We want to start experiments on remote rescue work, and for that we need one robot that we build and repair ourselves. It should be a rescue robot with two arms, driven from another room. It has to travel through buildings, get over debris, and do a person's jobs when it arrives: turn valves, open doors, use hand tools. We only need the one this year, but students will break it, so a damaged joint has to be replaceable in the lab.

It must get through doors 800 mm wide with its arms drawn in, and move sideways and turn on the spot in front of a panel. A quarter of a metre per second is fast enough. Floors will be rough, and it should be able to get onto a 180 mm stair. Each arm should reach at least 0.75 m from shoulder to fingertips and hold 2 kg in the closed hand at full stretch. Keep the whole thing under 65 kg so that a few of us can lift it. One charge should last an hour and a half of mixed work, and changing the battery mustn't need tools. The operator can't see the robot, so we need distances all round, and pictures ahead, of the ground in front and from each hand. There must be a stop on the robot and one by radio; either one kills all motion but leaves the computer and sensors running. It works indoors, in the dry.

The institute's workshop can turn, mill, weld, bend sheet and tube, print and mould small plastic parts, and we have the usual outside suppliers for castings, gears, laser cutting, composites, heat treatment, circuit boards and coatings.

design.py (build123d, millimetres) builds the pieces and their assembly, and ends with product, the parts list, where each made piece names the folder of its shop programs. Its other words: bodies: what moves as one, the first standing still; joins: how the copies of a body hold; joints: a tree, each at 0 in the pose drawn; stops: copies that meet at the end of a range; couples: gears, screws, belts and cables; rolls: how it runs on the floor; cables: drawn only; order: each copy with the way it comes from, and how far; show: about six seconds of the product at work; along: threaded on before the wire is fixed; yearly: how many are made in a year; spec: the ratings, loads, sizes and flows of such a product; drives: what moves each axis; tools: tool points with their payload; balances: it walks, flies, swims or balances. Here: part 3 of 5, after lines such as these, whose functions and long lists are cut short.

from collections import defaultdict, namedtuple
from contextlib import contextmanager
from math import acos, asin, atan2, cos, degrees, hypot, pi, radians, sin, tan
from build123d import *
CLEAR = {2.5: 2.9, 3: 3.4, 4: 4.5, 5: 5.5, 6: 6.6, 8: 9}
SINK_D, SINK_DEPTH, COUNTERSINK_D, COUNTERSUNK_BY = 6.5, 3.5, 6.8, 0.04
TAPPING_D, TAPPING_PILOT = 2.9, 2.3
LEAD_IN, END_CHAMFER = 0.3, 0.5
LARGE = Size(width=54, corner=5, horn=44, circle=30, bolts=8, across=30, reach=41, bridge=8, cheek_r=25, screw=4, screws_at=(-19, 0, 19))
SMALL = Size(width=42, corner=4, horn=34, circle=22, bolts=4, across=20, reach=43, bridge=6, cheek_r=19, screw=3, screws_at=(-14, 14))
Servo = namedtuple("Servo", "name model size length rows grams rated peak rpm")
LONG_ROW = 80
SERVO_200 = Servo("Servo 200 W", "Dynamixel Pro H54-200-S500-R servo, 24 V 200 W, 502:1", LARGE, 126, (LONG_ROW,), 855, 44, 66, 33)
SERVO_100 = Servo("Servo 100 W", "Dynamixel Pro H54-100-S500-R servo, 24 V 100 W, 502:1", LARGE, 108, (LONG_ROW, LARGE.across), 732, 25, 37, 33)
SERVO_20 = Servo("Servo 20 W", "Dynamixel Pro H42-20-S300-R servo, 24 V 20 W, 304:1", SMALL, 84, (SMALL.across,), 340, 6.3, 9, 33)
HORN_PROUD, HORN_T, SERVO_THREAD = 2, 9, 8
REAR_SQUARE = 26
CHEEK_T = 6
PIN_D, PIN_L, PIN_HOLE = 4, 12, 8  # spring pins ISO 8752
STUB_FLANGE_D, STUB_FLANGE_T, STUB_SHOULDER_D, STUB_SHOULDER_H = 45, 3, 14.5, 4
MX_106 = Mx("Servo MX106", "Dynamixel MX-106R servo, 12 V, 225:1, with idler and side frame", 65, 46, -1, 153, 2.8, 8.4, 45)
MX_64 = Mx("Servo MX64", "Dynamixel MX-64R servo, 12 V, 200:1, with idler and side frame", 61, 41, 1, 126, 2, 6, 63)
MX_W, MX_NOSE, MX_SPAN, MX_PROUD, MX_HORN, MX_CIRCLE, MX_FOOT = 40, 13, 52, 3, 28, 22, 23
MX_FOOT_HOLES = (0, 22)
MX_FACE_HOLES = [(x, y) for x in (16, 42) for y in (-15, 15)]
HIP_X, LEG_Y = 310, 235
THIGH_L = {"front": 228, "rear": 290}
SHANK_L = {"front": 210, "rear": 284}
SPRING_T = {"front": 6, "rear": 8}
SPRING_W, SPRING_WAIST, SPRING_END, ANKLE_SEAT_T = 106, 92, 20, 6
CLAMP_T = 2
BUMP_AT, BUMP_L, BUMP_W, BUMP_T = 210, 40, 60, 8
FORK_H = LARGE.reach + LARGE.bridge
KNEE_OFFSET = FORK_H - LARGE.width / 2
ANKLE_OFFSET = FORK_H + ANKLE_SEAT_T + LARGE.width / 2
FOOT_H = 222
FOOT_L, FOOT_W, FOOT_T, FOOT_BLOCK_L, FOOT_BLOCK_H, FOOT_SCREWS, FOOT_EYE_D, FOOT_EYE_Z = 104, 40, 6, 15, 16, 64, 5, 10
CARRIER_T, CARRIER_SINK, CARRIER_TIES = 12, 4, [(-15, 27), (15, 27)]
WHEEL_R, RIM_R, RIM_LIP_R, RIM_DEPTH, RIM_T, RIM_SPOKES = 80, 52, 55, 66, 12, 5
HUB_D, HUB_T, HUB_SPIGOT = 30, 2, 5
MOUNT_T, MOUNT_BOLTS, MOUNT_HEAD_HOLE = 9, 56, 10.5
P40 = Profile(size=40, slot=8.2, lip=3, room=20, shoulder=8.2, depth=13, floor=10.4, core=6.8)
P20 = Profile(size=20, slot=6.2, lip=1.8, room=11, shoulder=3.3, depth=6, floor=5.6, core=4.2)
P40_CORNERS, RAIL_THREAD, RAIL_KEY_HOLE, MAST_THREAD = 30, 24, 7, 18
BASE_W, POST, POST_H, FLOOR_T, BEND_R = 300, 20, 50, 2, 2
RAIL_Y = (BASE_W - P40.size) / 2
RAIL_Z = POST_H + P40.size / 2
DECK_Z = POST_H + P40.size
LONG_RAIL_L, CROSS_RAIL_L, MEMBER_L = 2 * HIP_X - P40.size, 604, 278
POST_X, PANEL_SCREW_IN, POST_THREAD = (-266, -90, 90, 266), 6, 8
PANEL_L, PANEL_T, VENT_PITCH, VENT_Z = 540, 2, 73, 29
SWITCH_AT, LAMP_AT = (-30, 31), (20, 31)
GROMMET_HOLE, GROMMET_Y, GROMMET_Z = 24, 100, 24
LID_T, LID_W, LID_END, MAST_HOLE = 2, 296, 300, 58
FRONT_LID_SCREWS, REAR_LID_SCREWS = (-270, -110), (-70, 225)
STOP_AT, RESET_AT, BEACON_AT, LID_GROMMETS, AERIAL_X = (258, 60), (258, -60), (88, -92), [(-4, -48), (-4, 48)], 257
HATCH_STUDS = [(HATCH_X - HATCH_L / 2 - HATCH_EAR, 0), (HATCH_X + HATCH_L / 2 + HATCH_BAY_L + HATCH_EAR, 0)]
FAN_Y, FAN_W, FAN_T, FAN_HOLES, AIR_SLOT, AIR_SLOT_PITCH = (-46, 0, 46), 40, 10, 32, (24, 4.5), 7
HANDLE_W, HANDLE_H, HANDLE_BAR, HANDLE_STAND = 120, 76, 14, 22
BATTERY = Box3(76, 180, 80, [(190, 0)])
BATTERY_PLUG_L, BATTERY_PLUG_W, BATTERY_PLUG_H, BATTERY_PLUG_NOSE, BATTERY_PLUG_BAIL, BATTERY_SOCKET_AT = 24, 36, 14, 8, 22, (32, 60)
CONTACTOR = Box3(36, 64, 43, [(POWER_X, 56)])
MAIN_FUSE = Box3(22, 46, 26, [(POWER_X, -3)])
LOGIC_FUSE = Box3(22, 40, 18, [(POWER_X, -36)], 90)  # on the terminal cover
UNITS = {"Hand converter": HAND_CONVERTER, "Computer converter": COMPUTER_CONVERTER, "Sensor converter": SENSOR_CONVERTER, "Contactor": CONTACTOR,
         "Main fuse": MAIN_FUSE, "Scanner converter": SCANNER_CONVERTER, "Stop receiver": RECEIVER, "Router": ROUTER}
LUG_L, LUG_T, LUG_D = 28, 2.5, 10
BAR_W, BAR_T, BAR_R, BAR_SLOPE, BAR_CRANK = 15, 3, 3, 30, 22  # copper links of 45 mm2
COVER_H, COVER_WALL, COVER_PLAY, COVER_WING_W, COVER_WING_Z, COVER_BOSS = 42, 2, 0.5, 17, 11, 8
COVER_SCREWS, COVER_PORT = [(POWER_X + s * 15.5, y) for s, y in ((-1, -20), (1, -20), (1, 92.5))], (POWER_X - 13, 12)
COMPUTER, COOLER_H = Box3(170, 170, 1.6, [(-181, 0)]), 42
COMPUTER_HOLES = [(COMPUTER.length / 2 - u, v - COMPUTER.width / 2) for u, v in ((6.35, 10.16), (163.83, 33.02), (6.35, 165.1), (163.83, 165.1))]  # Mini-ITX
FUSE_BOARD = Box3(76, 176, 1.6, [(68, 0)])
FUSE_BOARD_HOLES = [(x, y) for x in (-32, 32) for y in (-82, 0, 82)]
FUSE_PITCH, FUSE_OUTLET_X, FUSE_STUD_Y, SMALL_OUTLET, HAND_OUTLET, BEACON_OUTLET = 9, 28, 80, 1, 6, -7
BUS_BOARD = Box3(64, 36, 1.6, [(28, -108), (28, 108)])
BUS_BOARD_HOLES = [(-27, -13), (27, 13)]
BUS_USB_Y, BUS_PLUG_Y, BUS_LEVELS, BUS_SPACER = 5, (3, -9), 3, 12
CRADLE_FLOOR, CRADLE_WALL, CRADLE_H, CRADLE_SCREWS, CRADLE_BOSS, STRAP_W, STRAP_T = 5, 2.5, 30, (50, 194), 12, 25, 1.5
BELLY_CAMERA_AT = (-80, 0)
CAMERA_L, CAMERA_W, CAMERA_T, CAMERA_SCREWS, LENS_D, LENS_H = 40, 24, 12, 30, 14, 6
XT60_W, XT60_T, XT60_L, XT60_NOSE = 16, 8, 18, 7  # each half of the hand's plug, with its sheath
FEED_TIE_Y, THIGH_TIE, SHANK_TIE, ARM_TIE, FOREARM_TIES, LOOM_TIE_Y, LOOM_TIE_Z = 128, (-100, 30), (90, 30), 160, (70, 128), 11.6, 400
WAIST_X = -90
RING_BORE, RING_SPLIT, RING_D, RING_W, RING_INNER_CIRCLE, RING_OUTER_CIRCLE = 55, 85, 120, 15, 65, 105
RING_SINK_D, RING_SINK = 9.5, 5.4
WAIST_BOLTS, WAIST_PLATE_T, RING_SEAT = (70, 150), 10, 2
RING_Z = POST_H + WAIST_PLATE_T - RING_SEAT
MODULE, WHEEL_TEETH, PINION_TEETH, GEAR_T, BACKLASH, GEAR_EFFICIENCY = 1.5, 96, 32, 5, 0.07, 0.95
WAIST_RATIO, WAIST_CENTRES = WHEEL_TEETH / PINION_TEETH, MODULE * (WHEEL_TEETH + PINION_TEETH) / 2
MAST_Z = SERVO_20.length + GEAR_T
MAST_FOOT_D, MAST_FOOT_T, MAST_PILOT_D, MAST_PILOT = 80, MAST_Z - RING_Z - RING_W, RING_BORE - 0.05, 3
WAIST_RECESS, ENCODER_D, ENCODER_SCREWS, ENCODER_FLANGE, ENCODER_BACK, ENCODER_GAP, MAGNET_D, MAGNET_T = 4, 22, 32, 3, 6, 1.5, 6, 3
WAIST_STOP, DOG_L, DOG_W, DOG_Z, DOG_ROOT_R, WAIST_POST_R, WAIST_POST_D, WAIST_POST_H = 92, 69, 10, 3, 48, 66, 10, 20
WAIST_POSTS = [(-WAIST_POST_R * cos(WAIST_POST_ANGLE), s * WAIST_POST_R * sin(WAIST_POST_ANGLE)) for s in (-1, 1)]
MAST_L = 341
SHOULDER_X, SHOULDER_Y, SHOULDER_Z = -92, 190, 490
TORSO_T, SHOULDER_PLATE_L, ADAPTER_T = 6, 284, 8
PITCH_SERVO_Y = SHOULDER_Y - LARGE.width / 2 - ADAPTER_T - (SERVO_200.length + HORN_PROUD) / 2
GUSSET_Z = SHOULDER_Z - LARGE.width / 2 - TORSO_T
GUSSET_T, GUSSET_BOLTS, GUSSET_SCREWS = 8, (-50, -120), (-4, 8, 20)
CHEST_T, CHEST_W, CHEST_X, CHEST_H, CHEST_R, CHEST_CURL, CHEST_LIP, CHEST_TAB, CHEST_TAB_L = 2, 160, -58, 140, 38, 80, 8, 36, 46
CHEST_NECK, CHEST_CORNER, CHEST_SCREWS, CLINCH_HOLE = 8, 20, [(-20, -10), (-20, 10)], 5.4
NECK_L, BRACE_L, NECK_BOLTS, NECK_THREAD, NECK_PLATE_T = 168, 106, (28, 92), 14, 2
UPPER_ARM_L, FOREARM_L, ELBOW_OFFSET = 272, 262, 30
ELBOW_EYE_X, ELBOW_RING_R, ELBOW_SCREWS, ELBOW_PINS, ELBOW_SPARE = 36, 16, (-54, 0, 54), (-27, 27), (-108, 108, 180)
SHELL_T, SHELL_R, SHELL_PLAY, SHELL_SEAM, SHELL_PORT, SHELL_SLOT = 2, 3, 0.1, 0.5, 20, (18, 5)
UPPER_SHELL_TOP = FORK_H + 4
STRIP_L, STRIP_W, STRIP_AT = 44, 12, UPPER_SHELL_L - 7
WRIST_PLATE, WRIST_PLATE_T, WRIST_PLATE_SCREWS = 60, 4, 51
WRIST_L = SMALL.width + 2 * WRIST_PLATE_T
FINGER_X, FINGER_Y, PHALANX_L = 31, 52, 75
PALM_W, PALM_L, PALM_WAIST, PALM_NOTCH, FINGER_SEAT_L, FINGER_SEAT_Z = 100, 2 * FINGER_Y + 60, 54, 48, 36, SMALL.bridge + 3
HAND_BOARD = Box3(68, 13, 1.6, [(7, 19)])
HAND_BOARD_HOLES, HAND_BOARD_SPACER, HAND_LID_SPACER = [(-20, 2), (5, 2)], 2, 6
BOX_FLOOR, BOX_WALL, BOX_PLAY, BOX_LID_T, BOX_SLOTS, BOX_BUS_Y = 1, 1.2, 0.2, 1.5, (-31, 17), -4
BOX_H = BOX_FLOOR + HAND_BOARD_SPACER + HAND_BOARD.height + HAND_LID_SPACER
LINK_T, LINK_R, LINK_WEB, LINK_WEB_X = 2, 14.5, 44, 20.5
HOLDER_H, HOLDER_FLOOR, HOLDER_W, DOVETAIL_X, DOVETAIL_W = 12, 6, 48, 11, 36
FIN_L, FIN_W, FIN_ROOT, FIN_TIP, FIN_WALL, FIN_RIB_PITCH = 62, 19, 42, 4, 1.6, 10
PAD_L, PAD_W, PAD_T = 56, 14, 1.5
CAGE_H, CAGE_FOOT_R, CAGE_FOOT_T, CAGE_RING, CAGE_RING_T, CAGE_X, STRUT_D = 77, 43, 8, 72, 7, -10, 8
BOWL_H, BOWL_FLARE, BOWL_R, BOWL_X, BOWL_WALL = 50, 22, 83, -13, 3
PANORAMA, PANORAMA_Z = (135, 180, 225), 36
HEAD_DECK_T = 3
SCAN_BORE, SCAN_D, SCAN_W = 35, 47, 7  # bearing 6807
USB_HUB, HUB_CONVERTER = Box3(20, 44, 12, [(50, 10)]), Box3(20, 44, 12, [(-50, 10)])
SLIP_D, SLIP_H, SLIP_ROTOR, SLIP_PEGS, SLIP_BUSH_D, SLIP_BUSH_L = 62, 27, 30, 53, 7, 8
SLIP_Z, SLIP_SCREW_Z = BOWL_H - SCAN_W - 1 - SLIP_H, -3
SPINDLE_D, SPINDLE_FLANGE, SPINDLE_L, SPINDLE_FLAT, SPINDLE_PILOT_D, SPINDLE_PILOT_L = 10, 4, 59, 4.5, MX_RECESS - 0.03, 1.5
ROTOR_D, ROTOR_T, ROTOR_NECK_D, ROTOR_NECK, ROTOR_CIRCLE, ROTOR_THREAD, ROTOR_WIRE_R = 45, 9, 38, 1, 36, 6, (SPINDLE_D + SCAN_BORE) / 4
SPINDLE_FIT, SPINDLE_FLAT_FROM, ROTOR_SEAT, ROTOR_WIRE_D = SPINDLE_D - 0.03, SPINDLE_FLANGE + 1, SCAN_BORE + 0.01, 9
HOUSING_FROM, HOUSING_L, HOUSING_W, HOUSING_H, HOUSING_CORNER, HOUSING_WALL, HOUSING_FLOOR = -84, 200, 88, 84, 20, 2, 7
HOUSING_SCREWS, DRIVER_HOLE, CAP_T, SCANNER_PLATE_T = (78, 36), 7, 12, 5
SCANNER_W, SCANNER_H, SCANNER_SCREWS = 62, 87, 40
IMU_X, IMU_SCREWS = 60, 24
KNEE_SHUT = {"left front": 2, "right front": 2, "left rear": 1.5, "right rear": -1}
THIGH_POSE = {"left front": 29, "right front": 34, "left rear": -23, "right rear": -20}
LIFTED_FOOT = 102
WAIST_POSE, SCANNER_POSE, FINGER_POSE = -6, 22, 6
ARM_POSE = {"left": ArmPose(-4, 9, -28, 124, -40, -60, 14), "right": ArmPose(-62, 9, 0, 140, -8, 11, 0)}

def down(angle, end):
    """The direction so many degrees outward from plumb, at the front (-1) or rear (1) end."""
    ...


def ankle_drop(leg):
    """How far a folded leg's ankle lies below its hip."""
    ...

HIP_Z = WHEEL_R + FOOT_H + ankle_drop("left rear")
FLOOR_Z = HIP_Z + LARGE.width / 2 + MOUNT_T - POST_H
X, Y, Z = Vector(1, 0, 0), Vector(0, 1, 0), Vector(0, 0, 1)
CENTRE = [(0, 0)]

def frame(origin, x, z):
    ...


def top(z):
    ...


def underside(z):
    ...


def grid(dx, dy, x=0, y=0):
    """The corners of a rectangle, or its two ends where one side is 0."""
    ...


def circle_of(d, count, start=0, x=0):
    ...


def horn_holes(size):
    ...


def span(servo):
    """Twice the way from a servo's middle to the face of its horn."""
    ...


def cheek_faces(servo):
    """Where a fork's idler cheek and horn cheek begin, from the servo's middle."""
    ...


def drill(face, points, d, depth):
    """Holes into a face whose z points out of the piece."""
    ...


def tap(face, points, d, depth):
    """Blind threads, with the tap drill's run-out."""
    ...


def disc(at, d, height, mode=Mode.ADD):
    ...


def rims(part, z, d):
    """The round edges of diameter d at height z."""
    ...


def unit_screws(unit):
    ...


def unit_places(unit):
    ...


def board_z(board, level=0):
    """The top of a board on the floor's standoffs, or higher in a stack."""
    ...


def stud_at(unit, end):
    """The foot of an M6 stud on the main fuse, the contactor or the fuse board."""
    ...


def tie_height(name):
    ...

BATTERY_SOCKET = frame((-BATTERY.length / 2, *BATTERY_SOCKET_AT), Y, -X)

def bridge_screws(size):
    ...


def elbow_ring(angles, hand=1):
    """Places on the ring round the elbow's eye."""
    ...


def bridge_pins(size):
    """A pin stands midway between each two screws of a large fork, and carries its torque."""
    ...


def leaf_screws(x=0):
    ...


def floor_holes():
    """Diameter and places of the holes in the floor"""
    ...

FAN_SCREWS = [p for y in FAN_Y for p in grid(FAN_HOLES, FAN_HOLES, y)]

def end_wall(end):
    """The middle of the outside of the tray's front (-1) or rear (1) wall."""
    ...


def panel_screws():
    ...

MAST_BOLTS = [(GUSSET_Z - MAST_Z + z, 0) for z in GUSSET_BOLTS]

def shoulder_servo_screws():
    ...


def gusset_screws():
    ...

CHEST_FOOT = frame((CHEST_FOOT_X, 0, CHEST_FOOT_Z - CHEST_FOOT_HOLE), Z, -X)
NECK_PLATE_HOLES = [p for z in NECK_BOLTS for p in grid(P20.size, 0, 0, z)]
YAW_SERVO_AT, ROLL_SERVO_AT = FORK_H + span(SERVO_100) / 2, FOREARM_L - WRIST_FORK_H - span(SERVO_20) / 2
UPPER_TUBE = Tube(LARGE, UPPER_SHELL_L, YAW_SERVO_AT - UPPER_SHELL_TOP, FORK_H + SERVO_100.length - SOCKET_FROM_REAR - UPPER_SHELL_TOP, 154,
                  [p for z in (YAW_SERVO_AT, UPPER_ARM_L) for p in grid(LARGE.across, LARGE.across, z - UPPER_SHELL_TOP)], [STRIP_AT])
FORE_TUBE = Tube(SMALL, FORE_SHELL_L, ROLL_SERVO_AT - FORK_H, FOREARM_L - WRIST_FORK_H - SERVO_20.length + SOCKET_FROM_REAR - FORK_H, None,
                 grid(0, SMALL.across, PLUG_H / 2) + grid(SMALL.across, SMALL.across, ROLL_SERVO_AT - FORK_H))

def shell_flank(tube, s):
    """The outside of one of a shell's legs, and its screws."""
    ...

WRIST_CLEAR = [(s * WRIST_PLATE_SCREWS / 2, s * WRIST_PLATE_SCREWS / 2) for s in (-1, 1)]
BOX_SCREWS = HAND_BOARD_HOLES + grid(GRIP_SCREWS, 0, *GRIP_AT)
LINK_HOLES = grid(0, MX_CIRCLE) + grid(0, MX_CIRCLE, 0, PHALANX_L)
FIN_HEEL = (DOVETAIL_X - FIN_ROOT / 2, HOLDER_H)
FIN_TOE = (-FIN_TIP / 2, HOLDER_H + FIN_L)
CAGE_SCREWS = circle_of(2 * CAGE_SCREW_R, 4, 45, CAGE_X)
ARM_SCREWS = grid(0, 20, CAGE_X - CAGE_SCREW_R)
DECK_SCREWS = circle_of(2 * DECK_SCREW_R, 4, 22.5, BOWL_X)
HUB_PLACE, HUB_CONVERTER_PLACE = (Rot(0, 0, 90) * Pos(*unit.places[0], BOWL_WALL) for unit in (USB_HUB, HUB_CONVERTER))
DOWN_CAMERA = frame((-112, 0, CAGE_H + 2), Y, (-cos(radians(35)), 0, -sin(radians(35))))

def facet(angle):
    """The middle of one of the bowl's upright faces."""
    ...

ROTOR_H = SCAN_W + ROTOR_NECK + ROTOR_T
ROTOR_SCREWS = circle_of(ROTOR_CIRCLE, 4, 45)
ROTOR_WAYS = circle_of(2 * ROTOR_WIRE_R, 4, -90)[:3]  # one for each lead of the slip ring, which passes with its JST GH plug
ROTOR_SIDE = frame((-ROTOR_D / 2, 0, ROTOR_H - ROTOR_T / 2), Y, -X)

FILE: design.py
def make_rotor_hub():
    with BuildPart() as hub:
        disc((0, 0, 0), ROTOR_SEAT, SCAN_W)
        disc((0, 0, SCAN_W), ROTOR_NECK_D, ROTOR_NECK)
        disc((0, 0, ROTOR_H - ROTOR_T), ROTOR_D, ROTOR_T)
        chamfer(rims(hub, 0, ROTOR_SEAT), END_CHAMFER)
        drill(top(ROTOR_H), CENTRE, SPINDLE_D, ROTOR_H)
        drill(top(ROTOR_H), ROTOR_WAYS, ROTOR_WIRE_D, ROTOR_H)
        tap(top(ROTOR_H), ROTOR_SCREWS, 3, ROTOR_THREAD)
        drill(ROTOR_SIDE, CENTRE, 4, ROTOR_D / 2)
    return hub.part


def housing_section(inset=0):
    with BuildSketch() as section:
        Rectangle(HOUSING_W, HOUSING_H)
        chamfer(section.vertices(), HOUSING_CORNER)
        fillet(section.vertices(), 10)
        if inset:
            offset(amount=-inset)
    return section.sketch


HOUSING_BELLY = frame((0, -HOUSING_H / 2, -HOUSING_FROM), Z, -Y)


def make_scanner_housing():
    """A tube along z; y is up."""
    with BuildPart() as housing:
        with BuildSketch():
            add(housing_section())
            add(housing_section(HOUSING_WALL), mode=Mode.SUBTRACT)
            with Locations((0, (HOUSING_FLOOR - HOUSING_H) / 2)):
                Rectangle(38, HOUSING_FLOOR)
            with Locations(*grid(*HOUSING_SCREWS)):
                Circle(4)
        extrude(amount=HOUSING_L)
        for end in (top(HOUSING_L), underside(0)):
            drill(end, grid(*HOUSING_SCREWS), TAPPING_PILOT, 12)
        drill(HOUSING_BELLY, ROTOR_SCREWS + grid(IMU_SCREWS, 0, IMU_X), CLEAR[3], HOUSING_FLOOR)
        drill(HOUSING_BELLY, [(-x, y) for x, y in ROTOR_WAYS], ROTOR_WIRE_D, HOUSING_FLOOR)
        drill(HOUSING_BELLY * top(HOUSING_WALL - HOUSING_H), ROTOR_SCREWS, DRIVER_HOLE, HOUSING_WALL)  # driver holes in the roof
    return housing.part


def make_end_cap():
    with BuildPart() as cap:
        extrude(housing_section(), CAP_T)
        chamfer(cap.edges().group_by(Axis.Z)[-1], 1)
        extrude(top(3) * housing_section(11), CAP_T, mode=Mode.SUBTRACT)
        drill(top(CAP_T), grid(*HOUSING_SCREWS), CLEAR[3], CAP_T)
    return cap.part


def make_scanner_plate():
    with BuildPart() as plate:
        extrude(housing_section(), SCANNER_PLATE_T)
        drill(top(SCANNER_PLATE_T), grid(*HOUSING_SCREWS) + grid(SCANNER_SCREWS, SCANNER_SCREWS), CLEAR[3], SCANNER_PLATE_T)
        drill(top(SCANNER_PLATE_T), CENTRE, 24, SCANNER_PLATE_T)
    return plate.part


# ---------------------------------------------------------------- putting it together

places, bodies = defaultdict(list), defaultdict(list, base=[])
joins, joints, stops, couples, drives, tools, cables, order = [], [], [], [], [], [], [], []
screw_sizes, mounts, links, horn_cheeks, ties = {}, {}, {}, {}, {}
benches = [order]


def point(place, x=0, y=0, z=0):
    return [round(v, 4) for v in (place * Pos(x, y, z)).position]


def way(place, direction=Z):
    return [round(v, 6) for v in (place * Pos(direction)).position - place.position]


def copy_of(name, place, body):
    places[name].append(place)
    bodies[body].append(f"{name}-{len(places[name])}")
    return bodies[body][-1]


def step(copies, direction, travel):
    benches[-1].append({"put": copies, "from": direction, "travel": travel} if benches[-1] else {"put": copies})


def put(name, place, body, direction=Z, travel=30):
    """One copy, which comes from a direction in its own frame."""
    copy = copy_of(name, place, body)
    step([copy], way(place, direction), travel)
    return copy


def put_all(name, face, points, body, direction=Z, travel=30):
    copies = [copy_of(name, face * Pos(x, y, 0), body) for x, y in points]
    step(copies, way(face, direction), travel)
    return copies


def screws(kind, d, length, face, points, body, travel=0):
    name = f"{kind} screw {'' if kind == 'Tapping' else 'M'}{d}x{length}"
    screw_sizes[name] = (f"{kind} screw", d, length)
    return put_all(name, face * top(-COUNTERSUNK_BY * (kind == "Countersunk")), points, body, Z, travel or length + 2)


def pins(face, points, plate, body):
    """Spring pins, half in a plate and half in what lies under its face. They are drawn as fitted; free, they are 0.5 larger"""
    joins.extend([pin, plate, "press"] for pin in put_all("Spring pin", face * top(-PIN_L / 2), points, body, Z, PIN_L + 4))


def tie(key, name, place, on, body):
    copy = put(name, place, body)
    joins.append([copy, on, "glue"])
    ties[key] = (body, place * top(tie_height(name)))
    return copy


@contextmanager
def group(name, direction, travel=60):
    """What is built aside and then fitted as one."""
    benches.append([])
    yield
    steps = benches.pop()
    first = not any("put" in s for s in benches[-1])
    benches[-1].append({"group": name, "steps": steps})
    benches[-1].append({"put": ["@" + name]} if first else {"put": ["@" + name], "from": direction, "travel": travel})


def axis(name, servo, place, case_on, horn_on, limits, horn_x=None, direction=Z, carried=False):
    """A servo, its joint and its drive. carried: the horn stands still and the case turns."""
    along = Vector(way(place))
    centre = place * top(span(servo) / 2) if isinstance(servo, Servo) else place
    horn_place = frame(centre.position, horn_x or way(place, X), along)
    case, horn = copy_of(servo.name + " case", place, case_on), copy_of(servo.name + " horn", horn_place, horn_on)
    step([case, horn], way(place, direction), 60)
    on, moves = (horn_on, case_on) if carried else (case_on, horn_on)
    joint = {"name": name, "type": "hinge", "on": on, "moves": moves, "at": point(centre), "axis": list(along)}
    if limits:
        positive, pose, low, high = limits
        joint.update(axis=list(positive), range=[round(low - pose, 1), round(high - pose, 1)])
    joints.append(joint)
    drives.append({"joint": name, "by": [case, horn], "rated": servo.rated, "peak": servo.peak, "speed": 6 * servo.rpm})
    mounts[name] = (servo, place, case_on)
    return horn_place


def cheek_places(servo, fork):
    """A fork's x points to its bridge, its z to the horn."""
    idler, horn = cheek_faces(servo)
    return fork * top(horn), fork * underside(idler)


def bridge_place(size, fork):
    return fork * frame(X * size.reach, Z, X)


def open_fork(servo, fork, body, cheek="Horn cheek", turned_over=False):
    """The first cheek goes on the horn's own threads. On a large horn eight cap screws at 1.8 N m pass 79 N m by friction, with dry faces."""
    place = cheek_places(servo, fork)[0]
    copy = horn_cheeks[body] = copy_of(cheek, place * underside(CHEEK_T) if turned_over else place, body)
    step([copy], way(place), 20)
    screws("Cap" if servo.size is LARGE else "Button", 3, 12, place * top(CHEEK_T), horn_holes(servo.size), body)


def close_fork(joint, fork, body, cheek="Idler cheek", screws_at=None, pins_at=None):
    """The bridge is fastened to the horn cheek, the stub to the servo; the idler cheek finds its place on the bearing, and is screwed on last."""
    servo, case, case_on = mounts[joint]
    size, (horn_side, idler_side), rear = servo.size, cheek_places(servo, fork), case * underside(HORN_PROUD - span(servo) / 2)
    screws_at = screws_at or bridge_screws(size)
    screws("Button", size.screw, 4 * size.screw, horn_side * top(CHEEK_T), screws_at, body)
    if size is LARGE:
        pins(horn_side, pins_at or bridge_pins(size), horn_cheeks[body], body)
    with group(f"{joint} idler", way(rear), 20):
        stub = put("Idler stub", rear, case_on)
        outer, inner = copy_of("Idler bearing outer ring", idler_side, body), copy_of("Idler bearing inner ring", idler_side, case_on)
        step([outer, inner], way(rear), 10)
    screws("Countersunk", 3, 10, rear * top(STUB_FLANGE_T), grid(REAR_SQUARE, REAR_SQUARE), case_on)
    joins.extend([[outer, put(cheek, idler_side, body, Z, 20), "glue"], [inner, stub, "press"]])
    screws("Button", size.screw, 4 * size.screw, idler_side * top(CHEEK_T), [(x, -y) for x, y in screws_at], body)


def build_foot(leg, fork, side):
    """Steering servo, foot plate and two driven wheels under the ankle's bridge."""
    ankle, foot = f"{leg} ankle", f"{leg} foot"
    up = -Vector(way(fork, X))
    upright = links[foot] = frame(fork.position, Y.cross(up), up)
    steering = upright * underside(HORN_PROUD - FORK_H - span(SERVO_20) / 2)
    plate = upright * top(-FORK_H - SERVO_20.length - FOOT_T)
    axis(f"{leg} steering", SERVO_20, steering, ankle, foot, (up, 0, -90, 90))
    put("Foot plate", plate, foot, -Z)
    screws("Cap", 3, 8, plate * underside(SINK_DEPTH), horn_holes(SMALL), foot)
    horns, carriers = {}, {}
    for s, which in ((side, "outer"), (-side, "inner")):
        wheel = f"{leg} {which} wheel"
        carrier = carriers[wheel] = upright * frame((0, 0, -FOOT_H), X * -s, Y * s)
        with group(f"{wheel} drive", list(-up), 30):
            put("Wheel carrier", carrier, foot)
            horns[wheel] = axis(wheel, SERVO_20, carrier * top(CARRIER_T + span(SERVO_20) / 2 - HORN_PROUD) * Rot(0, 0, 90), foot, wheel, None)
            joints[-1]["axis"] = list(-Y)
            screws("Button", 3, 14, carrier * underside(CARRIER_SINK), grid(REAR_SQUARE, REAR_SQUARE), foot)
        screws("Button", 5, 16, plate * top(FOOT_T), grid(FOOT_SCREWS, 0, 0, s * CARRIER_T / 2), foot)
    for carrier in carriers.values():
        screws("Button", 4, 20, carrier * top(CARRIER_T), CARRIER_TIES[1:], foot)
    for wheel, horn in horns.items():
        with group(wheel, way(horn), 90):
            joins.append([put("Rim", horn, wheel), put("Tyre", horn, wheel, -Z, 90), "glue"])
        put("Wheel hub", horn * top(RIM_T), wheel)
        screws("Button", 3, 20, horn * top(RIM_T + HUB_T), horn_holes(SMALL), wheel)
    bridge = bridge_place(LARGE, fork)
    put("Ankle bridge", bridge, ankle, -Z)
    screws("Cap", 3, 10, bridge * underside(SINK_DEPTH), grid(REAR_SQUARE, REAR_SQUARE), ankle)


def leg_pose(leg):
    """The angles of thigh, shank and foot; a standing foot leans until its wheels meet the floor."""
    lean = degrees(acos(min(1, (HIP_Z - WHEEL_R - ankle_drop(leg)) / FOOT_H)))
    return THIGH_POSE[leg], THIGH_POSE[leg] + KNEE_SHUT[leg], LIFTED_FOOT if leg == "right rear" else LEGS[leg][1] * lean

def build_leg(leg, end, side):
    kind, thigh, shank, ankle = leg.split()[1], f"{leg} thigh", f"{leg} shank", f"{leg} ankle"
    a, b, c = leg_pose(leg)
    out, outward = Y * side, Y * -end
    thigh_x, thigh_z, shank_x, shank_z = down(a - 90, end), down(a, end), down(b + 90, end), down(b, end)
    hip_at = Vector(end * HIP_X, side * LEG_Y, HIP_Z)
    knee_at = hip_at + thigh_x * THIGH_L[kind] + thigh_z * KNEE_OFFSET
    ankle_at = knee_at + shank_x * SHANK_L[kind] + shank_z * ANKLE_OFFSET
    hip_fork, knee_fork, ankle_fork = frame(hip_at, thigh_z, out), frame(knee_at, shank_z, out), frame(ankle_at, down(c, end), out)
    upper = links[thigh] = frame(hip_at + thigh_z * FORK_H, thigh_x, thigh_z)
    lower = links[shank] = frame(knee_at + shank_z * FORK_H, shank_x, shank_z)
    mount, thickness = frame(hip_at + Z * LARGE.width / 2, Y, Z), SPRING_T[kind]
    with group(f"{leg} leg", list(-Z), 20):
        axis(f"{leg} hip", SERVO_200, frame(hip_at, Z, out), "base", thigh, (outward, a, -75, 105), thigh_z)
        put("Hip mount", mount, "base")
        screws("Cap", 3, 10, mount * top(MOUNT_T - SINK_DEPTH), grid(LONG_ROW, LARGE.across), "base")
        open_fork(SERVO_200, hip_fork, thigh)
        with group(thigh, list(thigh_z)):
            put("Spring bridge", bridge_place(LARGE, hip_fork), thigh)
            upper_leaf = put(f"{kind.title()} thigh", upper, thigh)
            tie(thigh, "Cable tie", Pos(out * -THIGH_TIE[1]) * upper * Pos(THIGH_L[kind] + THIGH_TIE[0], 0, 0) * underside(0), upper_leaf, thigh)
            screws("Countersunk", 3, thickness + 6, upper * top(thickness), leaf_screws(), thigh)
            axis(f"{leg} knee", SERVO_200, frame(knee_at, thigh_z, out), thigh, shank, (-outward, KNEE_SHUT[f"left {kind}"] - KNEE_SHUT[leg], 0, 160), shank_z, -X)
            screws("Countersunk", 3, thickness + 6, upper * top(thickness), leaf_screws(THIGH_L[kind]), thigh)
        close_fork(f"{leg} hip", hip_fork, thigh)
        open_fork(SERVO_200, knee_fork, shank)
        with group(shank, list(shank_z)):
            put("Spring bridge", bridge_place(LARGE, knee_fork), shank)
            lower_leaf = put(f"{kind.title()} shank", lower, shank)
            pad = put("Bump pad", lower * Pos(BUMP_AT, 0, 0) * underside(0), shank)
            joins.append([pad, lower_leaf, "glue"])
            stops.append({"joint": f"{leg} knee", "at": KNEE_SHUT[leg] - KNEE_SHUT[f"left {kind}"], "between": [pad, upper_leaf]})
            tie(shank, "Cable tie", Pos(out * -SHANK_TIE[1]) * lower * Pos(SHANK_TIE[0], 0, thickness), lower_leaf, shank)
            put("Clamp plate", lower * top(thickness), shank)
            screws("Button", 3, thickness + CLAMP_T + 6, lower * top(thickness + CLAMP_T), leaf_screws(), shank)
            axis(f"{leg} ankle", SERVO_100, frame(ankle_at, shank_z, out), shank, ankle, (outward, c - b, -75, 130), down(c, end), X)
            screws("Countersunk", 3, ANKLE_SEAT_T + 6, lower * underside(0), leaf_screws(SHANK_L[kind]), shank)
        close_fork(f"{leg} knee", knee_fork, shank)
        open_fork(SERVO_100, ankle_fork, ankle)
        with group(f"{leg} foot", list(down(c, end))):
            build_foot(leg, ankle_fork, side)
        close_fork(f"{leg} ankle", ankle_fork, ankle)
    screws("Cap", 6, 35, mount * top(MOUNT_T + P40.size - P40.depth), grid(MOUNT_BOLTS, 0), "base", 55)


BASE = top(FLOOR_Z)
WAIST = BASE * Pos(WAIST_X, 0, 0)
CRADLE = BASE * Pos(*BATTERY.places[0], 0)
BATTERY_PLUG = CRADLE * top(CRADLE_FLOOR) * BATTERY_SOCKET
WAIST_SERVO = WAIST * Pos(WAIST_CENTRES, 0, 0)
PINION = WAIST_SERVO * top(SERVO_20.length) * Rot(0, 0, 180 / PINION_TEETH - WAIST_RATIO * WAIST_POSE)
TORSO = WAIST * Rot(0, 0, WAIST_POSE)
SHOULDERS = TORSO * Pos(SHOULDER_X, 0, SHOULDER_Z)
NECK = SHOULDERS * top(LARGE.width / 2 + TORSO_T)
HEAD = NECK * Pos(-P20.size / 2, 0, NECK_L)
ROTOR = HEAD * Rot(0, 0, SCANNER_POSE)
SCANNER_HUB = ROTOR * top(CAGE_H + BOWL_H + HEAD_DECK_T - SCAN_W)
HALF_TURN = Rot(0, 0, 180)
TAIL = BASE * frame((HIP_X + P40.size / 2, 0, RAIL_Z), Y, X)
TAIL_TOP = BASE * frame((HIP_X, 0, DECK_Z), Y, Z)
AERIALS = {
    "Long aerial": BASE * Pos(AERIAL_X, -RAIL_Y, DECK_Z + LID_T),
    "Short aerial": TAIL_TOP * Pos(-RAIL_Y + 20, 0, 0),
    "Angled aerial": TAIL * Pos(-RAIL_Y - 26, 0, 0) * Rot(0, 0, 90),
}
SIDES = {"left": -1, "right": 1}
FINGERS = {1: (-1, -1), 2: (1, -1), 3: (1, 1), 4: (-1, 1)}
LEGS = {f"{hand} {kind}": (end, side) for kind, end in (("front", -1), ("rear", 1)) for hand, side in SIDES.items()}
MEMBER_X = [WAIST_X + s * WAIST_BOLTS[0] / 2 for s in (-1, 1)]


def build_frame():
    def rail(s):
        put("Long rail", BASE * frame((0, s * RAIL_Y, RAIL_Z), Y, X), "base")
        above = FRONT_LID_SCREWS + REAR_LID_SCREWS + (AERIAL_X,) * (s < 0)
        put_all("Slot nut 8", BASE * Pos(0, s * RAIL_Y, DECK_Z), [(x, 0) for x in above], "base", X, LONG_RAIL_L)
        put_all("Slot nut 8", BASE * Pos(0, s * RAIL_Y, 0) * underside(POST_H), [(x, 0) for x in (*POST_X, *MEMBER_X)], "base", X, LONG_RAIL_L)

    ends = {end: BASE * frame((end * HIP_X, 0, RAIL_Z), X, -Y) for end in (1, -1)}
    cross_rails = {1: put("Cross rail", ends[1], "base")}
    put_all("Slot nut 8", TAIL, [(-RAIL_Y - 26, 0), *grid(HANDLE_W, 0)], "base", X, CROSS_RAIL_L)
    put("Slot nut 8", AERIALS["Short aerial"], "base", X, CROSS_RAIL_L)
    for hand, s in SIDES.items():
        with group(f"{hand} rail", list(Y * s), CROSS_RAIL_L / 2):
            rail(s)
            for end in ends:  # each head slides into a cross rail's slot and clamps its lips on the long rail's core
                screws("Button", 8, 20, BASE * frame((end * (LONG_RAIL_L / 2 + P40.lip), s * RAIL_Y, RAIL_Z), Y, X * end), CENTRE, "base")
    cross_rails[-1] = put("Cross rail", ends[-1], "base", Z, CROSS_RAIL_L)
    for end, copy in cross_rails.items():
        for face in (top(CROSS_RAIL_L / 2), underside(-CROSS_RAIL_L / 2)):
            joins.append([put("Rail plug", ends[end] * face, "base"), copy, "glue"])
    for leg, (end, side) in LEGS.items():
        tie(leg, "Twin cable tie", BASE * frame((end * HIP_X, side * FEED_TIE_Y, POST_H), Y * 2 * side - X * end, -Z), cross_rails[end], "base")
    for x in MEMBER_X:
        put("Cross member", BASE * frame((x, 0, POST_H - POST / 2), X, -Y), "base", -Y)
        screws("Button", 5, 30, BASE * underside(POST_H - POST), grid(0, 2 * RAIL_Y, x), "base")
    put("Waist plate", WAIST * top(POST_H), "base")
    screws("Cap", 5, 20, WAIST * top(POST_H + WAIST_PLATE_T), grid(*WAIST_BOLTS), "base")
    put("Waist encoder", WAIST * top(POST_H), "base", -Z)
    screws("Button", 3, 8, WAIST * underside(POST_H - ENCODER_FLANGE), grid(0, ENCODER_SCREWS), "base")


LUGS = {"plus": BASE * frame(stud_at(MAIN_FUSE, -1), -Y, Z), "minus": BASE * Pos(stud_at(FUSE_BOARD, -1))}


def build_terminals():
    """The battery leads' lugs and the two copper links, and the cover over them with the logic fuse."""
    for place in LUGS.values():
        put("Ring lug", place, "base")
        put("Lock nut M6", place * top(LUG_T), "base")
    for name, start, end, along in (("Fuse link", stud_at(MAIN_FUSE, 1), stud_at(CONTACTOR, -1), Y), ("Board link", stud_at(CONTACTOR, 1), stud_at(FUSE_BOARD, 1), -X)):
        put(name, BASE * frame(start, along, Z), "base")
        for at in (start, end):
            put("Lock nut M6", BASE * Pos(at) * top(BAR_T), "base")
    with group("terminal cover", list(Z)):
        put("Terminal cover", BASE, "base")
        holder = BASE * top(COVER_H) * unit_places(LOGIC_FUSE)[0]
        put("Logic fuse", holder, "base")
        screws("Button", 3, 8, holder * underside(-COVER_WALL), unit_screws(LOGIC_FUSE), "base")
    screws("Tapping", TAPPING_D, 9.5, BASE * underside(-FLOOR_T), [(x, -y) for x, y in COVER_SCREWS], "base")


def build_boards(tray):
    def holes_of(board, holes):
        return [(x + u, y + v) for x, y in board.places for u, v in holes]

    computer, fuses, buses = holes_of(COMPUTER, COMPUTER_HOLES), holes_of(FUSE_BOARD, FUSE_BOARD_HOLES), holes_of(BUS_BOARD, BUS_BOARD_HOLES)
    joins.extend([copy, tray, "press"] for copy in put_all("Standoff", BASE * top(-FLOOR_T), fuses + buses, "base", -Z))  # self-clinching
    joins.extend([copy, tray, "press"] for copy in put_all("Clinch nut M3", BASE * underside(-FLOOR_T), [(x, -y) for x, y in computer], "base"))
    put_all("Computer spacer", BASE, computer, "base")
    put_all("Computer", BASE * top(board_z(COMPUTER) - COMPUTER.height), COMPUTER.places, "base")
    with group("fuse board", list(Z)):
        face = BASE * Pos(*FUSE_BOARD.places[0], board_z(FUSE_BOARD))
        board = put("Fuse board", face * top(-FUSE_BOARD.height), "base")
        joins.extend([copy, board, "solder"] for copy in put_all("Board stud", face, grid(0, 2 * FUSE_STUD_Y), "base"))
    for level in range(BUS_LEVELS):
        if level:
            put_all("Board spacer", BASE * top(board_z(BUS_BOARD, level - 1)), buses, "base")
        put_all("Bus board", BASE * top(board_z(BUS_BOARD, level) - BUS_BOARD.height), BUS_BOARD.places, "base")
    for z, points in ((board_z(COMPUTER), computer), (board_z(FUSE_BOARD), fuses), (board_z(BUS_BOARD, BUS_LEVELS - 1), buses)):
        screws("Button", 3, 6, BASE * top(z), points, "base")


def build_floor():
    """The floor tray with the electrics and the waist servo."""
    below = BASE * underside(-FLOOR_T)
    with group("floor", list(-Z), 120):
        tray = put("Floor tray", BASE, "base")
        for end in (-1, 1):  # a grommet's lip is squeezed through its hole
            joins.extend([copy, tray, "snap"] for copy in put_all("Grommet", BASE * end_wall(end), grid(2 * GROMMET_Y, 0), "base"))
        front = BASE * end_wall(-1)
        put_all("Fan", front * underside(-FLOOR_T), [(y, 0) for y in FAN_Y], "base")
        screws("Button", 3, 16, front * underside(-FLOOR_T - FAN_T), FAN_SCREWS, "base")
        put_all("Lock nut M3", front, FAN_SCREWS, "base")
        build_boards(tray)
        for name, unit in UNITS.items():
            for place in unit_places(unit):
                put(name, BASE * place, "base")
                screws("Button", 3, 8, BASE * place * underside(-FLOOR_T), unit_screws(unit), "base")
        build_terminals()
        put("Battery cradle", CRADLE, "base")
        screws("Tapping", TAPPING_D, 9.5, CRADLE * underside(-FLOOR_T), grid(*CRADLE_SCREWS), "base")
        camera = BASE * frame((*BELLY_CAMERA_AT, CAMERA_T), Y, -Z)
        put("Camera", camera, "base", -Z)
        screws("Button", 3, 20, camera * top(CAMERA_T + FLOOR_T), grid(CAMERA_SCREWS, 0), "base")
        put_all("Lock nut M3", camera * underside(0), grid(CAMERA_SCREWS, 0), "base")
        axis("waist pinion", SERVO_20, WAIST_SERVO * top(span(SERVO_20) / 2 - HORN_PROUD), "base", "waist pinion", None, way(PINION, X))
        gain = WAIST_RATIO * GEAR_EFFICIENCY
        drives[-1].update(joint="waist", rated=round(gain * SERVO_20.rated, 2), peak=round(gain * SERVO_20.peak, 2), speed=6 * SERVO_20.rpm / WAIST_RATIO)
        screws("Button", 3, 8, WAIST_SERVO * underside(-FLOOR_T), grid(REAR_SQUARE, REAR_SQUARE), "base")
        for hand, s in SIDES.items():
            panel = BASE * frame((0, s * (RAIL_Y + POST / 2) + PANEL_T * (s > 0), 0), X, -Y)
            outside = panel * (top(PANEL_T) if s < 0 else underside(0))
            with group(f"{hand} side", list(Y * s), 40):
                sheet = put(f"{hand.title()} panel", panel, "base")
                put_all("Post", BASE * frame((0, s * RAIL_Y, 0), X * s, Z), [(s * x, 0) for x in POST_X], "base", -Y)
                screws("Button", 3, 8, outside, [(x, -s * y) for x, y in panel_screws()], "base")
                if s < 0:
                    joins.append([put("Main switch", outside * Pos(*SWITCH_AT, 0), "base"), sheet, "snap"])
                    joins.append([put("Power lamp", panel * Pos(*LAMP_AT, 0), "base", -Z), sheet, "glue"])
    screws("Cap", 5, 60, below, floor_holes()[0][1], "base")


def build_waist():
    """Ring, gears and mast."""
    foot = TORSO * top(RING_Z + RING_W)
    ring = copy_of("Waist bearing outer ring", WAIST * top(RING_Z), "base"), copy_of("Waist bearing inner ring", TORSO * top(RING_Z), "torso")
    step(list(ring), list(Z), 30)
    screws("Cap", 5, 16, WAIST * top(RING_Z + RING_W - RING_SINK), circle_of(RING_OUTER_CIRCLE, 8), "base")
    posts = put_all("Stop post", WAIST * top(POST_H + WAIST_PLATE_T), WAIST_POSTS, "base")
    screws("Button", 5, 30, WAIST * top(POST_H + WAIST_PLATE_T + WAIST_POST_H), WAIST_POSTS, "base")
    pinion = put("Waist pinion", PINION, "waist pinion")
    screws("Countersunk", 3, 12, PINION * top(GEAR_T), horn_holes(SMALL), "waist pinion")
    with group("mast", list(Z), 30):
        mast = put("Mast", TORSO * top(MAST_Z), "torso")
        for hand, side in SIDES.items():
            tie(f"{hand} loom", "Loom tie", TORSO * frame((P40.size / 2, side * LOOM_TIE_Y, LOOM_TIE_Z), Z, X), mast, "torso")
        wheel = put("Mast foot", foot, "torso", -Z)
        screws("Cap", 6, 35, foot * underside(-MAST_PILOT), grid(P40_CORNERS, P40_CORNERS), "torso")
        joins.append([put("Encoder magnet", foot * top(-MAST_PILOT), "torso", -Z), wheel, "glue"])
    for at in circle_of(RING_INNER_CIRCLE, 8):
        screws("Cap", 5, 20, foot * top(MAST_FOOT_T - RING_SINK), [at], "torso", 40)
    ends = [s * WAIST_STOP - WAIST_POSE for s in (-1, 1)]
    joints.append({"name": "waist", "type": "hinge", "on": "base", "moves": "torso", "at": point(foot), "axis": list(Z), "range": ends})
    stops.extend({"joint": "waist", "at": at, "between": [wheel, post]} for at, post in zip(ends, posts[::-1]))
    couples.append({"follows": "waist pinion", "drive": "waist", "ratio": -WAIST_RATIO, "between": [pinion, wheel]})


def build_deck():
    """The lids and what stands on them; battery and plug go in through the hatch."""
    deck = BASE * top(DECK_Z + LID_T)
    put("Front lid", BASE * top(DECK_Z), "base")
    with group("rear lid", list(Z)):
        cover = put("Rear lid", BASE * top(DECK_Z), "base")
        for name, at in (("Stop button", STOP_AT), ("Reset button", RESET_AT), ("Beacon", BEACON_AT)):
            put(name, deck * Pos(*at, 0), "base", Z, 40)
            put("Panel nut", deck * Pos(*at, 0) * underside(-LID_T), "base", Z, 40)
        joins.extend([copy, cover, "snap"] for copy in put_all("Grommet", deck, LID_GROMMETS, "base"))
        joins.extend([copy, cover, "press"] for copy in put_all("Stud", deck * top(-LID_T), HATCH_STUDS, "base", -Z))
    screws("Button", 5, 10, deck, [(x, s * RAIL_Y) for x in FRONT_LID_SCREWS + REAR_LID_SCREWS for s in (-1, 1)], "base")
    battery = put("Battery", CRADLE * top(CRADLE_FLOOR), "base", Z, DECK_Z)
    strap, lead = copy_of("Battery strap", CRADLE, "base"), copy_of("Battery plug", BATTERY_PLUG, "base")
    order.extend([{"put": [strap], "in_place": "tied"}, {"put": [lead], "path": [[-BATTERY_PLUG_NOSE - 2, 0, 0], [0, 0, 40]]}])
    cradle = next(copy for copy in bodies["base"] if "cradle" in copy)
    joins.extend([[strap, battery, "tie"], [strap, cradle, "tie"], [lead, battery, "press"]])
    put("Battery hatch", deck, "base")
    put_all("Knurled nut", deck * top(LID_T), HATCH_STUDS, "base")
    put("Handle", TAIL, "base")
    screws("Button", 5, 45, TAIL * top(HANDLE_STAND + HANDLE_BAR), grid(HANDLE_W, 0), "base")
    for name, place in AERIALS.items():
        put(name, place, "base")


def build_finger(finger, root, palm):
    """root: x outward, y along the straight finger; a positive angle closes it."""
    link, tip = f"{finger} link", f"{finger} tip"
    bent = links[link] = root * Rot(0, 0, FINGER_POSE)
    second = bent * Pos(0, PHALANX_L, 0)
    seat = second * Pos(0, MX_FOOT, 0)
    web = put("Finger link", bent, link)
    joins.append([put("Link pad", bent * frame((-LINK_WEB_X - LINK_T, PHALANX_L / 2, 0), Y, -X), link), web, "glue"])
    # A finger closes past the hand's middle only with its tip bent back and the opposite finger open
    axis(f"{finger} base", MX_106, root, palm, link, (way(root), FINGER_POSE, -90, 90), way(bent, X), Vector(way(Rot(0, 0, FINGER_POSE), X)))
    axis(f"{finger} tip", MX_64, second, tip, link, (way(root), 0, -90, 90), direction=X, carried=True)
    for face in (top(MX_SPAN / 2 + LINK_T), frame(Z * -(MX_SPAN / 2 + LINK_T), -X, -Z)):
        screws("Button", 2.5, 6, bent * face, LINK_HOLES, link)
    holder = put("Fin holder", seat, tip, Y)
    screws("Button", 3, 12, seat * frame(Y * HOLDER_FLOOR, X, Y), [(x, 0) for x in MX_FOOT_HOLES], tip)
    flank = (Vector(FIN_TOE) - Vector(FIN_HEEL)).normalized()
    for s in (-1, 1):
        place = seat * top(s * (HOLDER_W - FIN_W) / 2)
        fin = put("Fin", place, tip, Z * s)
        pad = put("Grip pad", place * frame(Vector(FIN_TOE) - flank * (PAD_L / 2 + 3), flank, Z.cross(flank)), tip)
        joins.extend([[fin, holder, "glue"], [pad, fin, "glue"]])


def build_hand(hand, side, roll, pose):
    """The crossed pitch and yaw servos, the palm and four fingers. roll lies on the pitch axis, with z toward the elbow."""
    yoke, wrist, palm = f"{hand} wrist fork", f"{hand} wrist", f"{hand} hand"
    pitch = links[wrist] = roll * Rot(0, pose.wrist_pitch, 0)
    yaw = links[palm] = pitch * top(-WRIST_L) * Rot(pose.wrist_yaw, 0, 0)
    upper, lower = pitch * underside(-SMALL.width / 2), pitch * top(SMALL.width / 2 - WRIST_L)
    yaw_fork = yaw * frame((0, 0, 0), -Z, -X)

    def wrist_plate(place):
        put("Wrist plate", place, wrist)
        screws("Countersunk", 3, 10, place * top(WRIST_PLATE_T), grid(SMALL.across, SMALL.across), wrist)

    axis(f"{hand} wrist pitch", SERVO_20, pitch * frame((0, 0, 0), Z, Y * side), wrist, yoke, (way(roll, Y), pose.wrist_pitch, -90, 90), way(roll), carried=True)
    wrist_plate(upper)
    with group(f"{hand} wrist yaw", way(upper), 20):
        axis(f"{hand} wrist yaw", SERVO_20, pitch * frame(Z * -WRIST_L, Z, -X), wrist, palm, (way(pitch, X), pose.wrist_yaw, -90, 90), way(yaw))
        wrist_plate(lower)
    for plate in (upper, lower):
        screws("Button", 3, 8, plate * underside(0), [(x, -y) for x, y in WRIST_CLEAR], wrist)
    open_fork(SERVO_20, yaw_fork, palm, "Palm horn cheek")
    plate = bridge_place(SMALL, yaw_fork)
    with group(palm, way(plate)):
        # The payload lies in the closed hand, between the links' pads; at the fingertips it asks 6 N m of the wrist yaw and 8 of the wrist pitch.
        back = put("Palm", plate, palm)
        tools.append({"on": back, "at": point(plate, z=FINGER_SEAT_Z + MX_FOOT + PHALANX_L / 2), "payload_kg": 2})
        joins.append([put("Palm pad", plate * top(SMALL.bridge), palm), back, "glue"])
        for number, (i, j) in FINGERS.items():
            with group(f"{hand} finger {number}", way(plate), 30):
                build_finger(f"{hand} finger {number}", plate * frame((i * FINGER_X, j * FINGER_Y, FINGER_SEAT_Z + MX_FOOT), Y * j, X * j), palm)
            screws("Countersunk", 3, 14, plate * underside(0), [(i * FINGER_X, -j * (FINGER_Y + x)) for x in MX_FOOT_HOLES], palm)
        put("Camera", plate * top(-CAMERA_T), palm, -Z)
        screws("Button", 3, 16, plate * underside(-CAMERA_T), grid(CAMERA_SCREWS, 0), palm)
        box = links[f"{hand} hand box"] = plate * Pos(*HAND_BOARD.places[0]) * underside(0)
        put("Hand box", box, palm)
        put_all("Nylon spacer", box * top(BOX_FLOOR), HAND_BOARD_HOLES, palm)
        put("Hand board", box * top(BOX_FLOOR + HAND_BOARD_SPACER), palm)
        put_all("Lid spacer", box * top(BOX_H - HAND_LID_SPACER), HAND_BOARD_HOLES, palm)
        put("Hand box lid", box * top(BOX_H), palm)
        screws("Button", 3, 16, box * top(BOX_H + BOX_LID_T), BOX_SCREWS, palm)
    close_fork(f"{hand} wrist yaw", yaw_fork, palm, "Palm idler cheek")


def build_arm(hand, side):
    pose = ARM_POSE[hand]
    shoulder, yoke, upper, fore, wrist_fork = (f"{hand} {n}" for n in ("shoulder", "shoulder fork", "upper arm", "forearm", "wrist fork"))
    pitch = links[shoulder] = SHOULDERS * Pos(0, side * SHOULDER_Y, 0) * Rot(0, pose.pitch, 0)
    roll = pitch * Rot(side * pose.roll, 0, 0)
    yaw = links[upper] = roll * Rot(0, 0, side * pose.yaw)
    elbow = yaw * top(-UPPER_ARM_L) * Rot(0, pose.elbow, 0)
    forearm = links[fore] = elbow * Pos(ELBOW_OFFSET, 0, 0)
    wrist = forearm * top(-FOREARM_L) * Rot(0, 0, side * pose.wrist_roll)
    roll_fork, elbow_fork, pitch_fork = roll * frame((0, 0, 0), -Z, -X), elbow * frame((0, 0, 0), -Z, Y * side), wrist * frame((0, 0, 0), Z, Y * side)

    def shell(name, place, tube, start, body, s):
        face = place * frame((s * (tube.size.width / 2 + SHELL_T), 0, -start), -Z, X * s)
        put(f"Mirrored {name.lower()}" if s == side else name, face, body, Z, 40)

        def fasten():
            for flank, points in ((top(0), tube.holes), shell_flank(tube, -1), shell_flank(tube, 1)):
                screws("Button", 3, 8, face * flank, points, body)
        return fasten

    def tie_on_shell(key, name, body, size, along):
        rear_shell = next(copy for copy in bodies[body] if "shell" in copy)
        return tie(key, name, links[body] * frame((size.width / 2 + SHELL_T, 0, -along), -Z, X), rear_shell, body)

    adapter = axis(f"{hand} shoulder pitch", SERVO_200, SHOULDERS * frame(Y * side * PITCH_SERVO_Y, Z, Y * side), "torso", shoulder, (way(pitch, Y), pose.pitch, -150, 150), way(pitch, X))
    put("Shoulder adapter", adapter, shoulder)
    screws("Cap", 3, 10, adapter * top(ADAPTER_T - SINK_DEPTH), horn_holes(LARGE), shoulder)
    axis(f"{hand} shoulder roll", SERVO_200, pitch * frame((0, 0, 0), Y * side, -X), shoulder, yoke, (way(pitch, X * side), pose.roll, -10, 150), way(roll), X)
    screws("Button", 3, 14, adapter * underside(0), grid(LONG_ROW, LARGE.across), shoulder)
    open_fork(SERVO_200, roll_fork, yoke)
    with group(upper, way(roll, -Z)):
        bridge = bridge_place(LARGE, roll_fork)
        put("Shoulder bridge", bridge, yoke)
        axis(f"{hand} shoulder yaw", SERVO_100, yaw * top(-YAW_SERVO_AT), upper, yoke, (way(roll, Z * side), pose.yaw, -150, 150), way(roll, X), -Z, carried=True)
        screws("Cap", 3, 10, bridge * underside(SINK_DEPTH), horn_holes(LARGE), yoke)
        fasten = shell("Upper arm shell", yaw, UPPER_TUBE, UPPER_SHELL_TOP, upper, 1)
        for s in (-1, 1):
            inside = yaw * frame((0, s * (LARGE.width / 2 + SHELL_PLAY), -UPPER_SHELL_TOP - STRIP_AT), X, Y * -s)
            with group(f"{hand} {'outer' if s == side else 'inner'} seam strip", way(inside), 10):
                strip = put("Seam strip", inside, upper)
                joins.extend([nut, strip, "press"] for nut in put_all("Clinch nut M3", inside * top(SHELL_T), grid(LARGE.across, 0), upper, Z, 5))
        axis(f"{hand} elbow", SERVO_100, yaw * frame(Z * -UPPER_ARM_L, X, Y * side), upper, fore, (way(yaw, Y), pose.elbow, 0, 140), way(elbow), -X)
        fasten()
        shell("Upper arm shell", yaw, UPPER_TUBE, UPPER_SHELL_TOP, upper, -1)()
    close_fork(f"{hand} shoulder roll", roll_fork, yoke)
    open_fork(SERVO_100, elbow_fork, fore, "Elbow horn cheek", turned_over=side > 0)
    with group(fore, way(elbow, X)):
        put("Elbow bridge", forearm * frame(Z * -LARGE.reach, Y * side, -Z), fore)
        fasten = shell("Forearm shell", forearm, FORE_TUBE, FORK_H, fore, 1)
        axis(f"{hand} wrist roll", SERVO_20, forearm * underside(-ROLL_SERVO_AT), fore, wrist_fork, (way(forearm, Z * side), pose.wrist_roll, -150, 150), way(wrist, X), -X)
        fasten()
        shell("Forearm shell", forearm, FORE_TUBE, FORK_H, fore, -1)()
        bridge = bridge_place(SMALL, pitch_fork)
        put("Wrist bridge", bridge, wrist_fork, -Z)
        screws("Button", 3, 12, bridge * underside(0), horn_holes(SMALL), wrist_fork)
    close_fork(f"{hand} elbow", elbow_fork, fore, f"{hand.title()} elbow idler cheek", elbow_ring(ELBOW_SCREWS, -side), elbow_ring(ELBOW_PINS, -side))
    plug_at = sum(FOREARM_TIES) / 2
    tie_on_shell(upper, "Cable tie", upper, LARGE, ARM_TIE)
    for along in FOREARM_TIES:  # a tie on each side keeps the leads' pull off the hand's plug
        tie_on_shell((fore, along), "Cable tie", fore, SMALL, along)
    holder = tie_on_shell(f"{hand} plug", "Plug tie", fore, SMALL, plug_at - XT60_L / 2)
    mated = links[f"{hand} plug"] = ties[f"{hand} plug"][1] * Pos(XT60_L / 2, 0, 0)
    live = put("Hand socket", mated, fore, X, 15)
    mate = copy_of("Hand plug", mated, fore)
    benches[-1].append({"put": [mate], "path": [way(mated, X * (XT60_NOSE + 1)), way(mated, Z * 30)]})
    joins.extend([[holder, live, "tie"], [mate, live, "press"]])
    with group(f"{hand} wrist", way(wrist, -Z)):
        build_hand(hand, side, wrist, pose)
        open_fork(SERVO_20, pitch_fork, wrist_fork, "Wrist horn cheek")
    close_fork(f"{hand} wrist pitch", pitch_fork, wrist_fork, "Wrist idler cheek")


def build_torso():
    lower = SHOULDERS * top(-LARGE.width / 2 - TORSO_T)
    for s in (-1, 1):
        put("Gusset", TORSO * frame((0, s * P40.size / 2 + GUSSET_T * (s > 0), GUSSET_Z), X, -Y), "torso", Z * -s)
    heads, nuts = (TORSO * frame((0, s * (P40.size / 2 + GUSSET_T), MAST_Z), Z, Y * s) for s in (-1, 1))
    screws("Cap", 5, 65, heads, MAST_BOLTS, "torso")
    put_all("Lock nut M5", nuts, MAST_BOLTS, "torso")
    put("Slot nut 8", lower * CHEST_FOOT, "torso", X, MAST_L)
    put("Lower shoulder plate", lower, "torso")
    screws("Cap", 4, 16, lower * top(TORSO_T), gusset_screws(), "torso")
    with group("chest", way(lower, -X), 70):
        shield = put("Chest shield", lower, "torso")
        joins.extend([nut, shield, "press"] for nut in put_all("Clinch nut", lower * underside(-CHEST_T), CHEST_SCREWS, "torso", Z, 5))
    screws("Button", 4, 12, lower * top(TORSO_T), CHEST_SCREWS, "torso")
    screws("Button", 5, 10, lower * CHEST_FOOT * top(CHEST_T), CENTRE, "torso")
    for hand, side in SIDES.items():
        with group(f"{hand} arm", way(SHOULDERS, Y * side), 150):
            build_arm(hand, side)
        screws("Button", 3, 12, lower * underside(0), grid(LARGE.across, LONG_ROW, 0, -side * PITCH_SERVO_Y), "torso")
    with group("neck", list(Z)):
        put("Neck post", NECK * Pos(-P20.size / 2, 0, 0), "torso")
        put("Neck brace", NECK * Pos(P20.size / 2, 0, 0), "torso", X)
        left, right = (NECK * frame(Y * s * P20.size / 2, X * -s, Y * s) for s in (-1, 1))
        for face in (left, right):
            put("Neck plate", face, "torso")
        screws("Button", 3, 30, left * top(NECK_PLATE_T), NECK_PLATE_HOLES, "torso")
        put_all("Lock nut M3", right * top(NECK_PLATE_T), NECK_PLATE_HOLES, "torso")
        put("Upper shoulder plate", NECK * top(-TORSO_T), "torso", -Z)
        screws("Button", 5, 16, NECK * underside(-TORSO_T), grid(P20.size, 0), "torso")
    screws("Button", 3, 12, NECK, shoulder_servo_screws(), "torso")

def build_head():
    bowl, deck = HEAD * top(CAGE_H), HEAD * top(CAGE_H + BOWL_H)
    hub, shaft, slip = SCANNER_HUB, ROTOR * HALF_TURN, top(CAGE_H + SLIP_Z)
    housing = links["scanner"] = hub * frame((HOUSING_FROM, 0, ROTOR_H + HOUSING_H / 2), Y, X)

    def camera(place):
        put("Camera", place, "torso")
        screws("Tapping", TAPPING_D, 22, place * top(CAMERA_T), grid(CAMERA_SCREWS, 0), "torso")

    put("Head cage", HEAD, "torso")
    screws("Button", 5, 20, HEAD * top(CAGE_FOOT_T), CENTRE, "torso")
    with group("head bowl", list(Z), 80):
        put("Head bowl", bowl, "torso")
        for name, unit, place in (("USB hub", USB_HUB, HUB_PLACE), ("Hub converter", HUB_CONVERTER, HUB_CONVERTER_PLACE)):
            put(name, bowl * place, "torso")
            screws("Button", 3, 8, bowl * place * underside(-BOWL_WALL), unit_screws(unit), "torso")
        axis("scanner", MX_64, bowl * top(MX_PROUD - MX_SPAN / 2) * HALF_TURN, "torso", "scanner", None, way(ROTOR, X), -Z)
        screws("Button", 2.5, 8, bowl * top(BOWL_WALL), [(-x, y) for x, y in MX_FACE_HOLES], "torso")
        put("Spindle", shaft * top(CAGE_H + MX_PROUD), "scanner")
        screws("Button", 2.5, 8, shaft * top(CAGE_H + MX_PROUD + SPINDLE_FLANGE), grid(0, MX_CIRCLE), "scanner")
        for angle in PANORAMA:
            camera(bowl * facet(angle))
    screws("Tapping", TAPPING_D, 9.5, bowl * top(BOWL_WALL), CAGE_SCREWS, "torso")
    put("Camera arm", HEAD, "torso", -X)
    screws("Tapping", TAPPING_D, 19, bowl * top(BOWL_WALL), ARM_SCREWS, "torso")
    camera(HEAD * DOWN_CAMERA)
    stator = copy_of("Slip ring stator", HEAD * slip, "torso")
    step([stator, copy_of("Slip ring rotor", shaft * slip, "scanner")], list(Z), 70)
    screws("Set", 4, 10, shaft * slip * frame((-SPINDLE_FLAT - 10, 0, SLIP_SCREW_Z), Y, -X), CENTRE, "scanner", BOWL_R)
    bushes = put_all("Rubber bush", HEAD * slip * top(SLIP_H - SLIP_BUSH_L), grid(0, SLIP_PEGS), "torso")
    with group("head deck", list(Z), 40):
        seat = put("Head deck", deck, "torso")
        outer, inner = copy_of("Scanner bearing outer ring", hub, "torso"), copy_of("Scanner bearing inner ring", hub, "scanner")
        step([outer, inner], list(Z), 15)
        rotor = put("Rotor hub", hub * HALF_TURN, "scanner")
        joins.extend([[outer, seat, "press"], [inner, rotor, "press"]])
        joins.extend([sleeve, rotor, "glue"] for sleeve in put_all("Cable sleeve", hub * HALF_TURN, ROTOR_WAYS, "scanner"))
    screws("Tapping", TAPPING_D, 9.5, deck * top(HEAD_DECK_T), DECK_SCREWS, "torso")
    pegs = screws("Tapping", TAPPING_D, 16, deck * top(HEAD_DECK_T), grid(0, SLIP_PEGS), "torso")
    for bush, peg in zip(bushes, pegs):  # the slip ring rides on the spindle; the bushes only keep its stator from turning
        joins.extend([[bush, stator, "press"], [bush, peg, "press"]])
    screws("Set", 4, 10, hub * HALF_TURN * frame((-SPINDLE_FLAT - 10, 0, ROTOR_H - ROTOR_T / 2), Y, -X), CENTRE, "scanner")
    with group("scanner", list(Z), 30):
        tube = put("Scanner housing", housing, "scanner")
        put("Inertial unit", hub * Pos(IMU_X, 0, ROTOR_H + HOUSING_FLOOR), "scanner", X, 100)
        screws("Button", 3, 12, housing * HOUSING_BELLY, grid(IMU_SCREWS, 0, IMU_X), "scanner")
        nose = housing * top(HOUSING_L)
        with group("scanner nose", way(nose), 30):
            put("Scanner plate", nose, "scanner")
            put("Laser scanner", nose * top(SCANNER_PLATE_T), "scanner")
            screws("Cap", 3, 10, nose * underside(0), grid(SCANNER_SCREWS, SCANNER_SCREWS), "scanner")
        screws("Tapping", TAPPING_D, 16, nose * top(SCANNER_PLATE_T), grid(*HOUSING_SCREWS), "scanner")
        put("End cap", housing * underside(0), "scanner")
        screws("Tapping", TAPPING_D, 19, housing * underside(-CAP_T), grid(*HOUSING_SCREWS), "scanner")
    screws("Button", 3, 12, hub * top(ROTOR_H + HOUSING_FLOOR), ROTOR_SCREWS, "scanner")
    joins.extend([copy, tube, "snap"] for copy in put_all("Blanking plug", hub * top(ROTOR_H + HOUSING_H), ROTOR_SCREWS, "scanner"))


build_frame()
build_floor()
for leg_name, (leg_end, leg_side) in LEGS.items():
    build_leg(leg_name, leg_end, leg_side)
build_waist()
build_deck()
build_torso()
build_head()
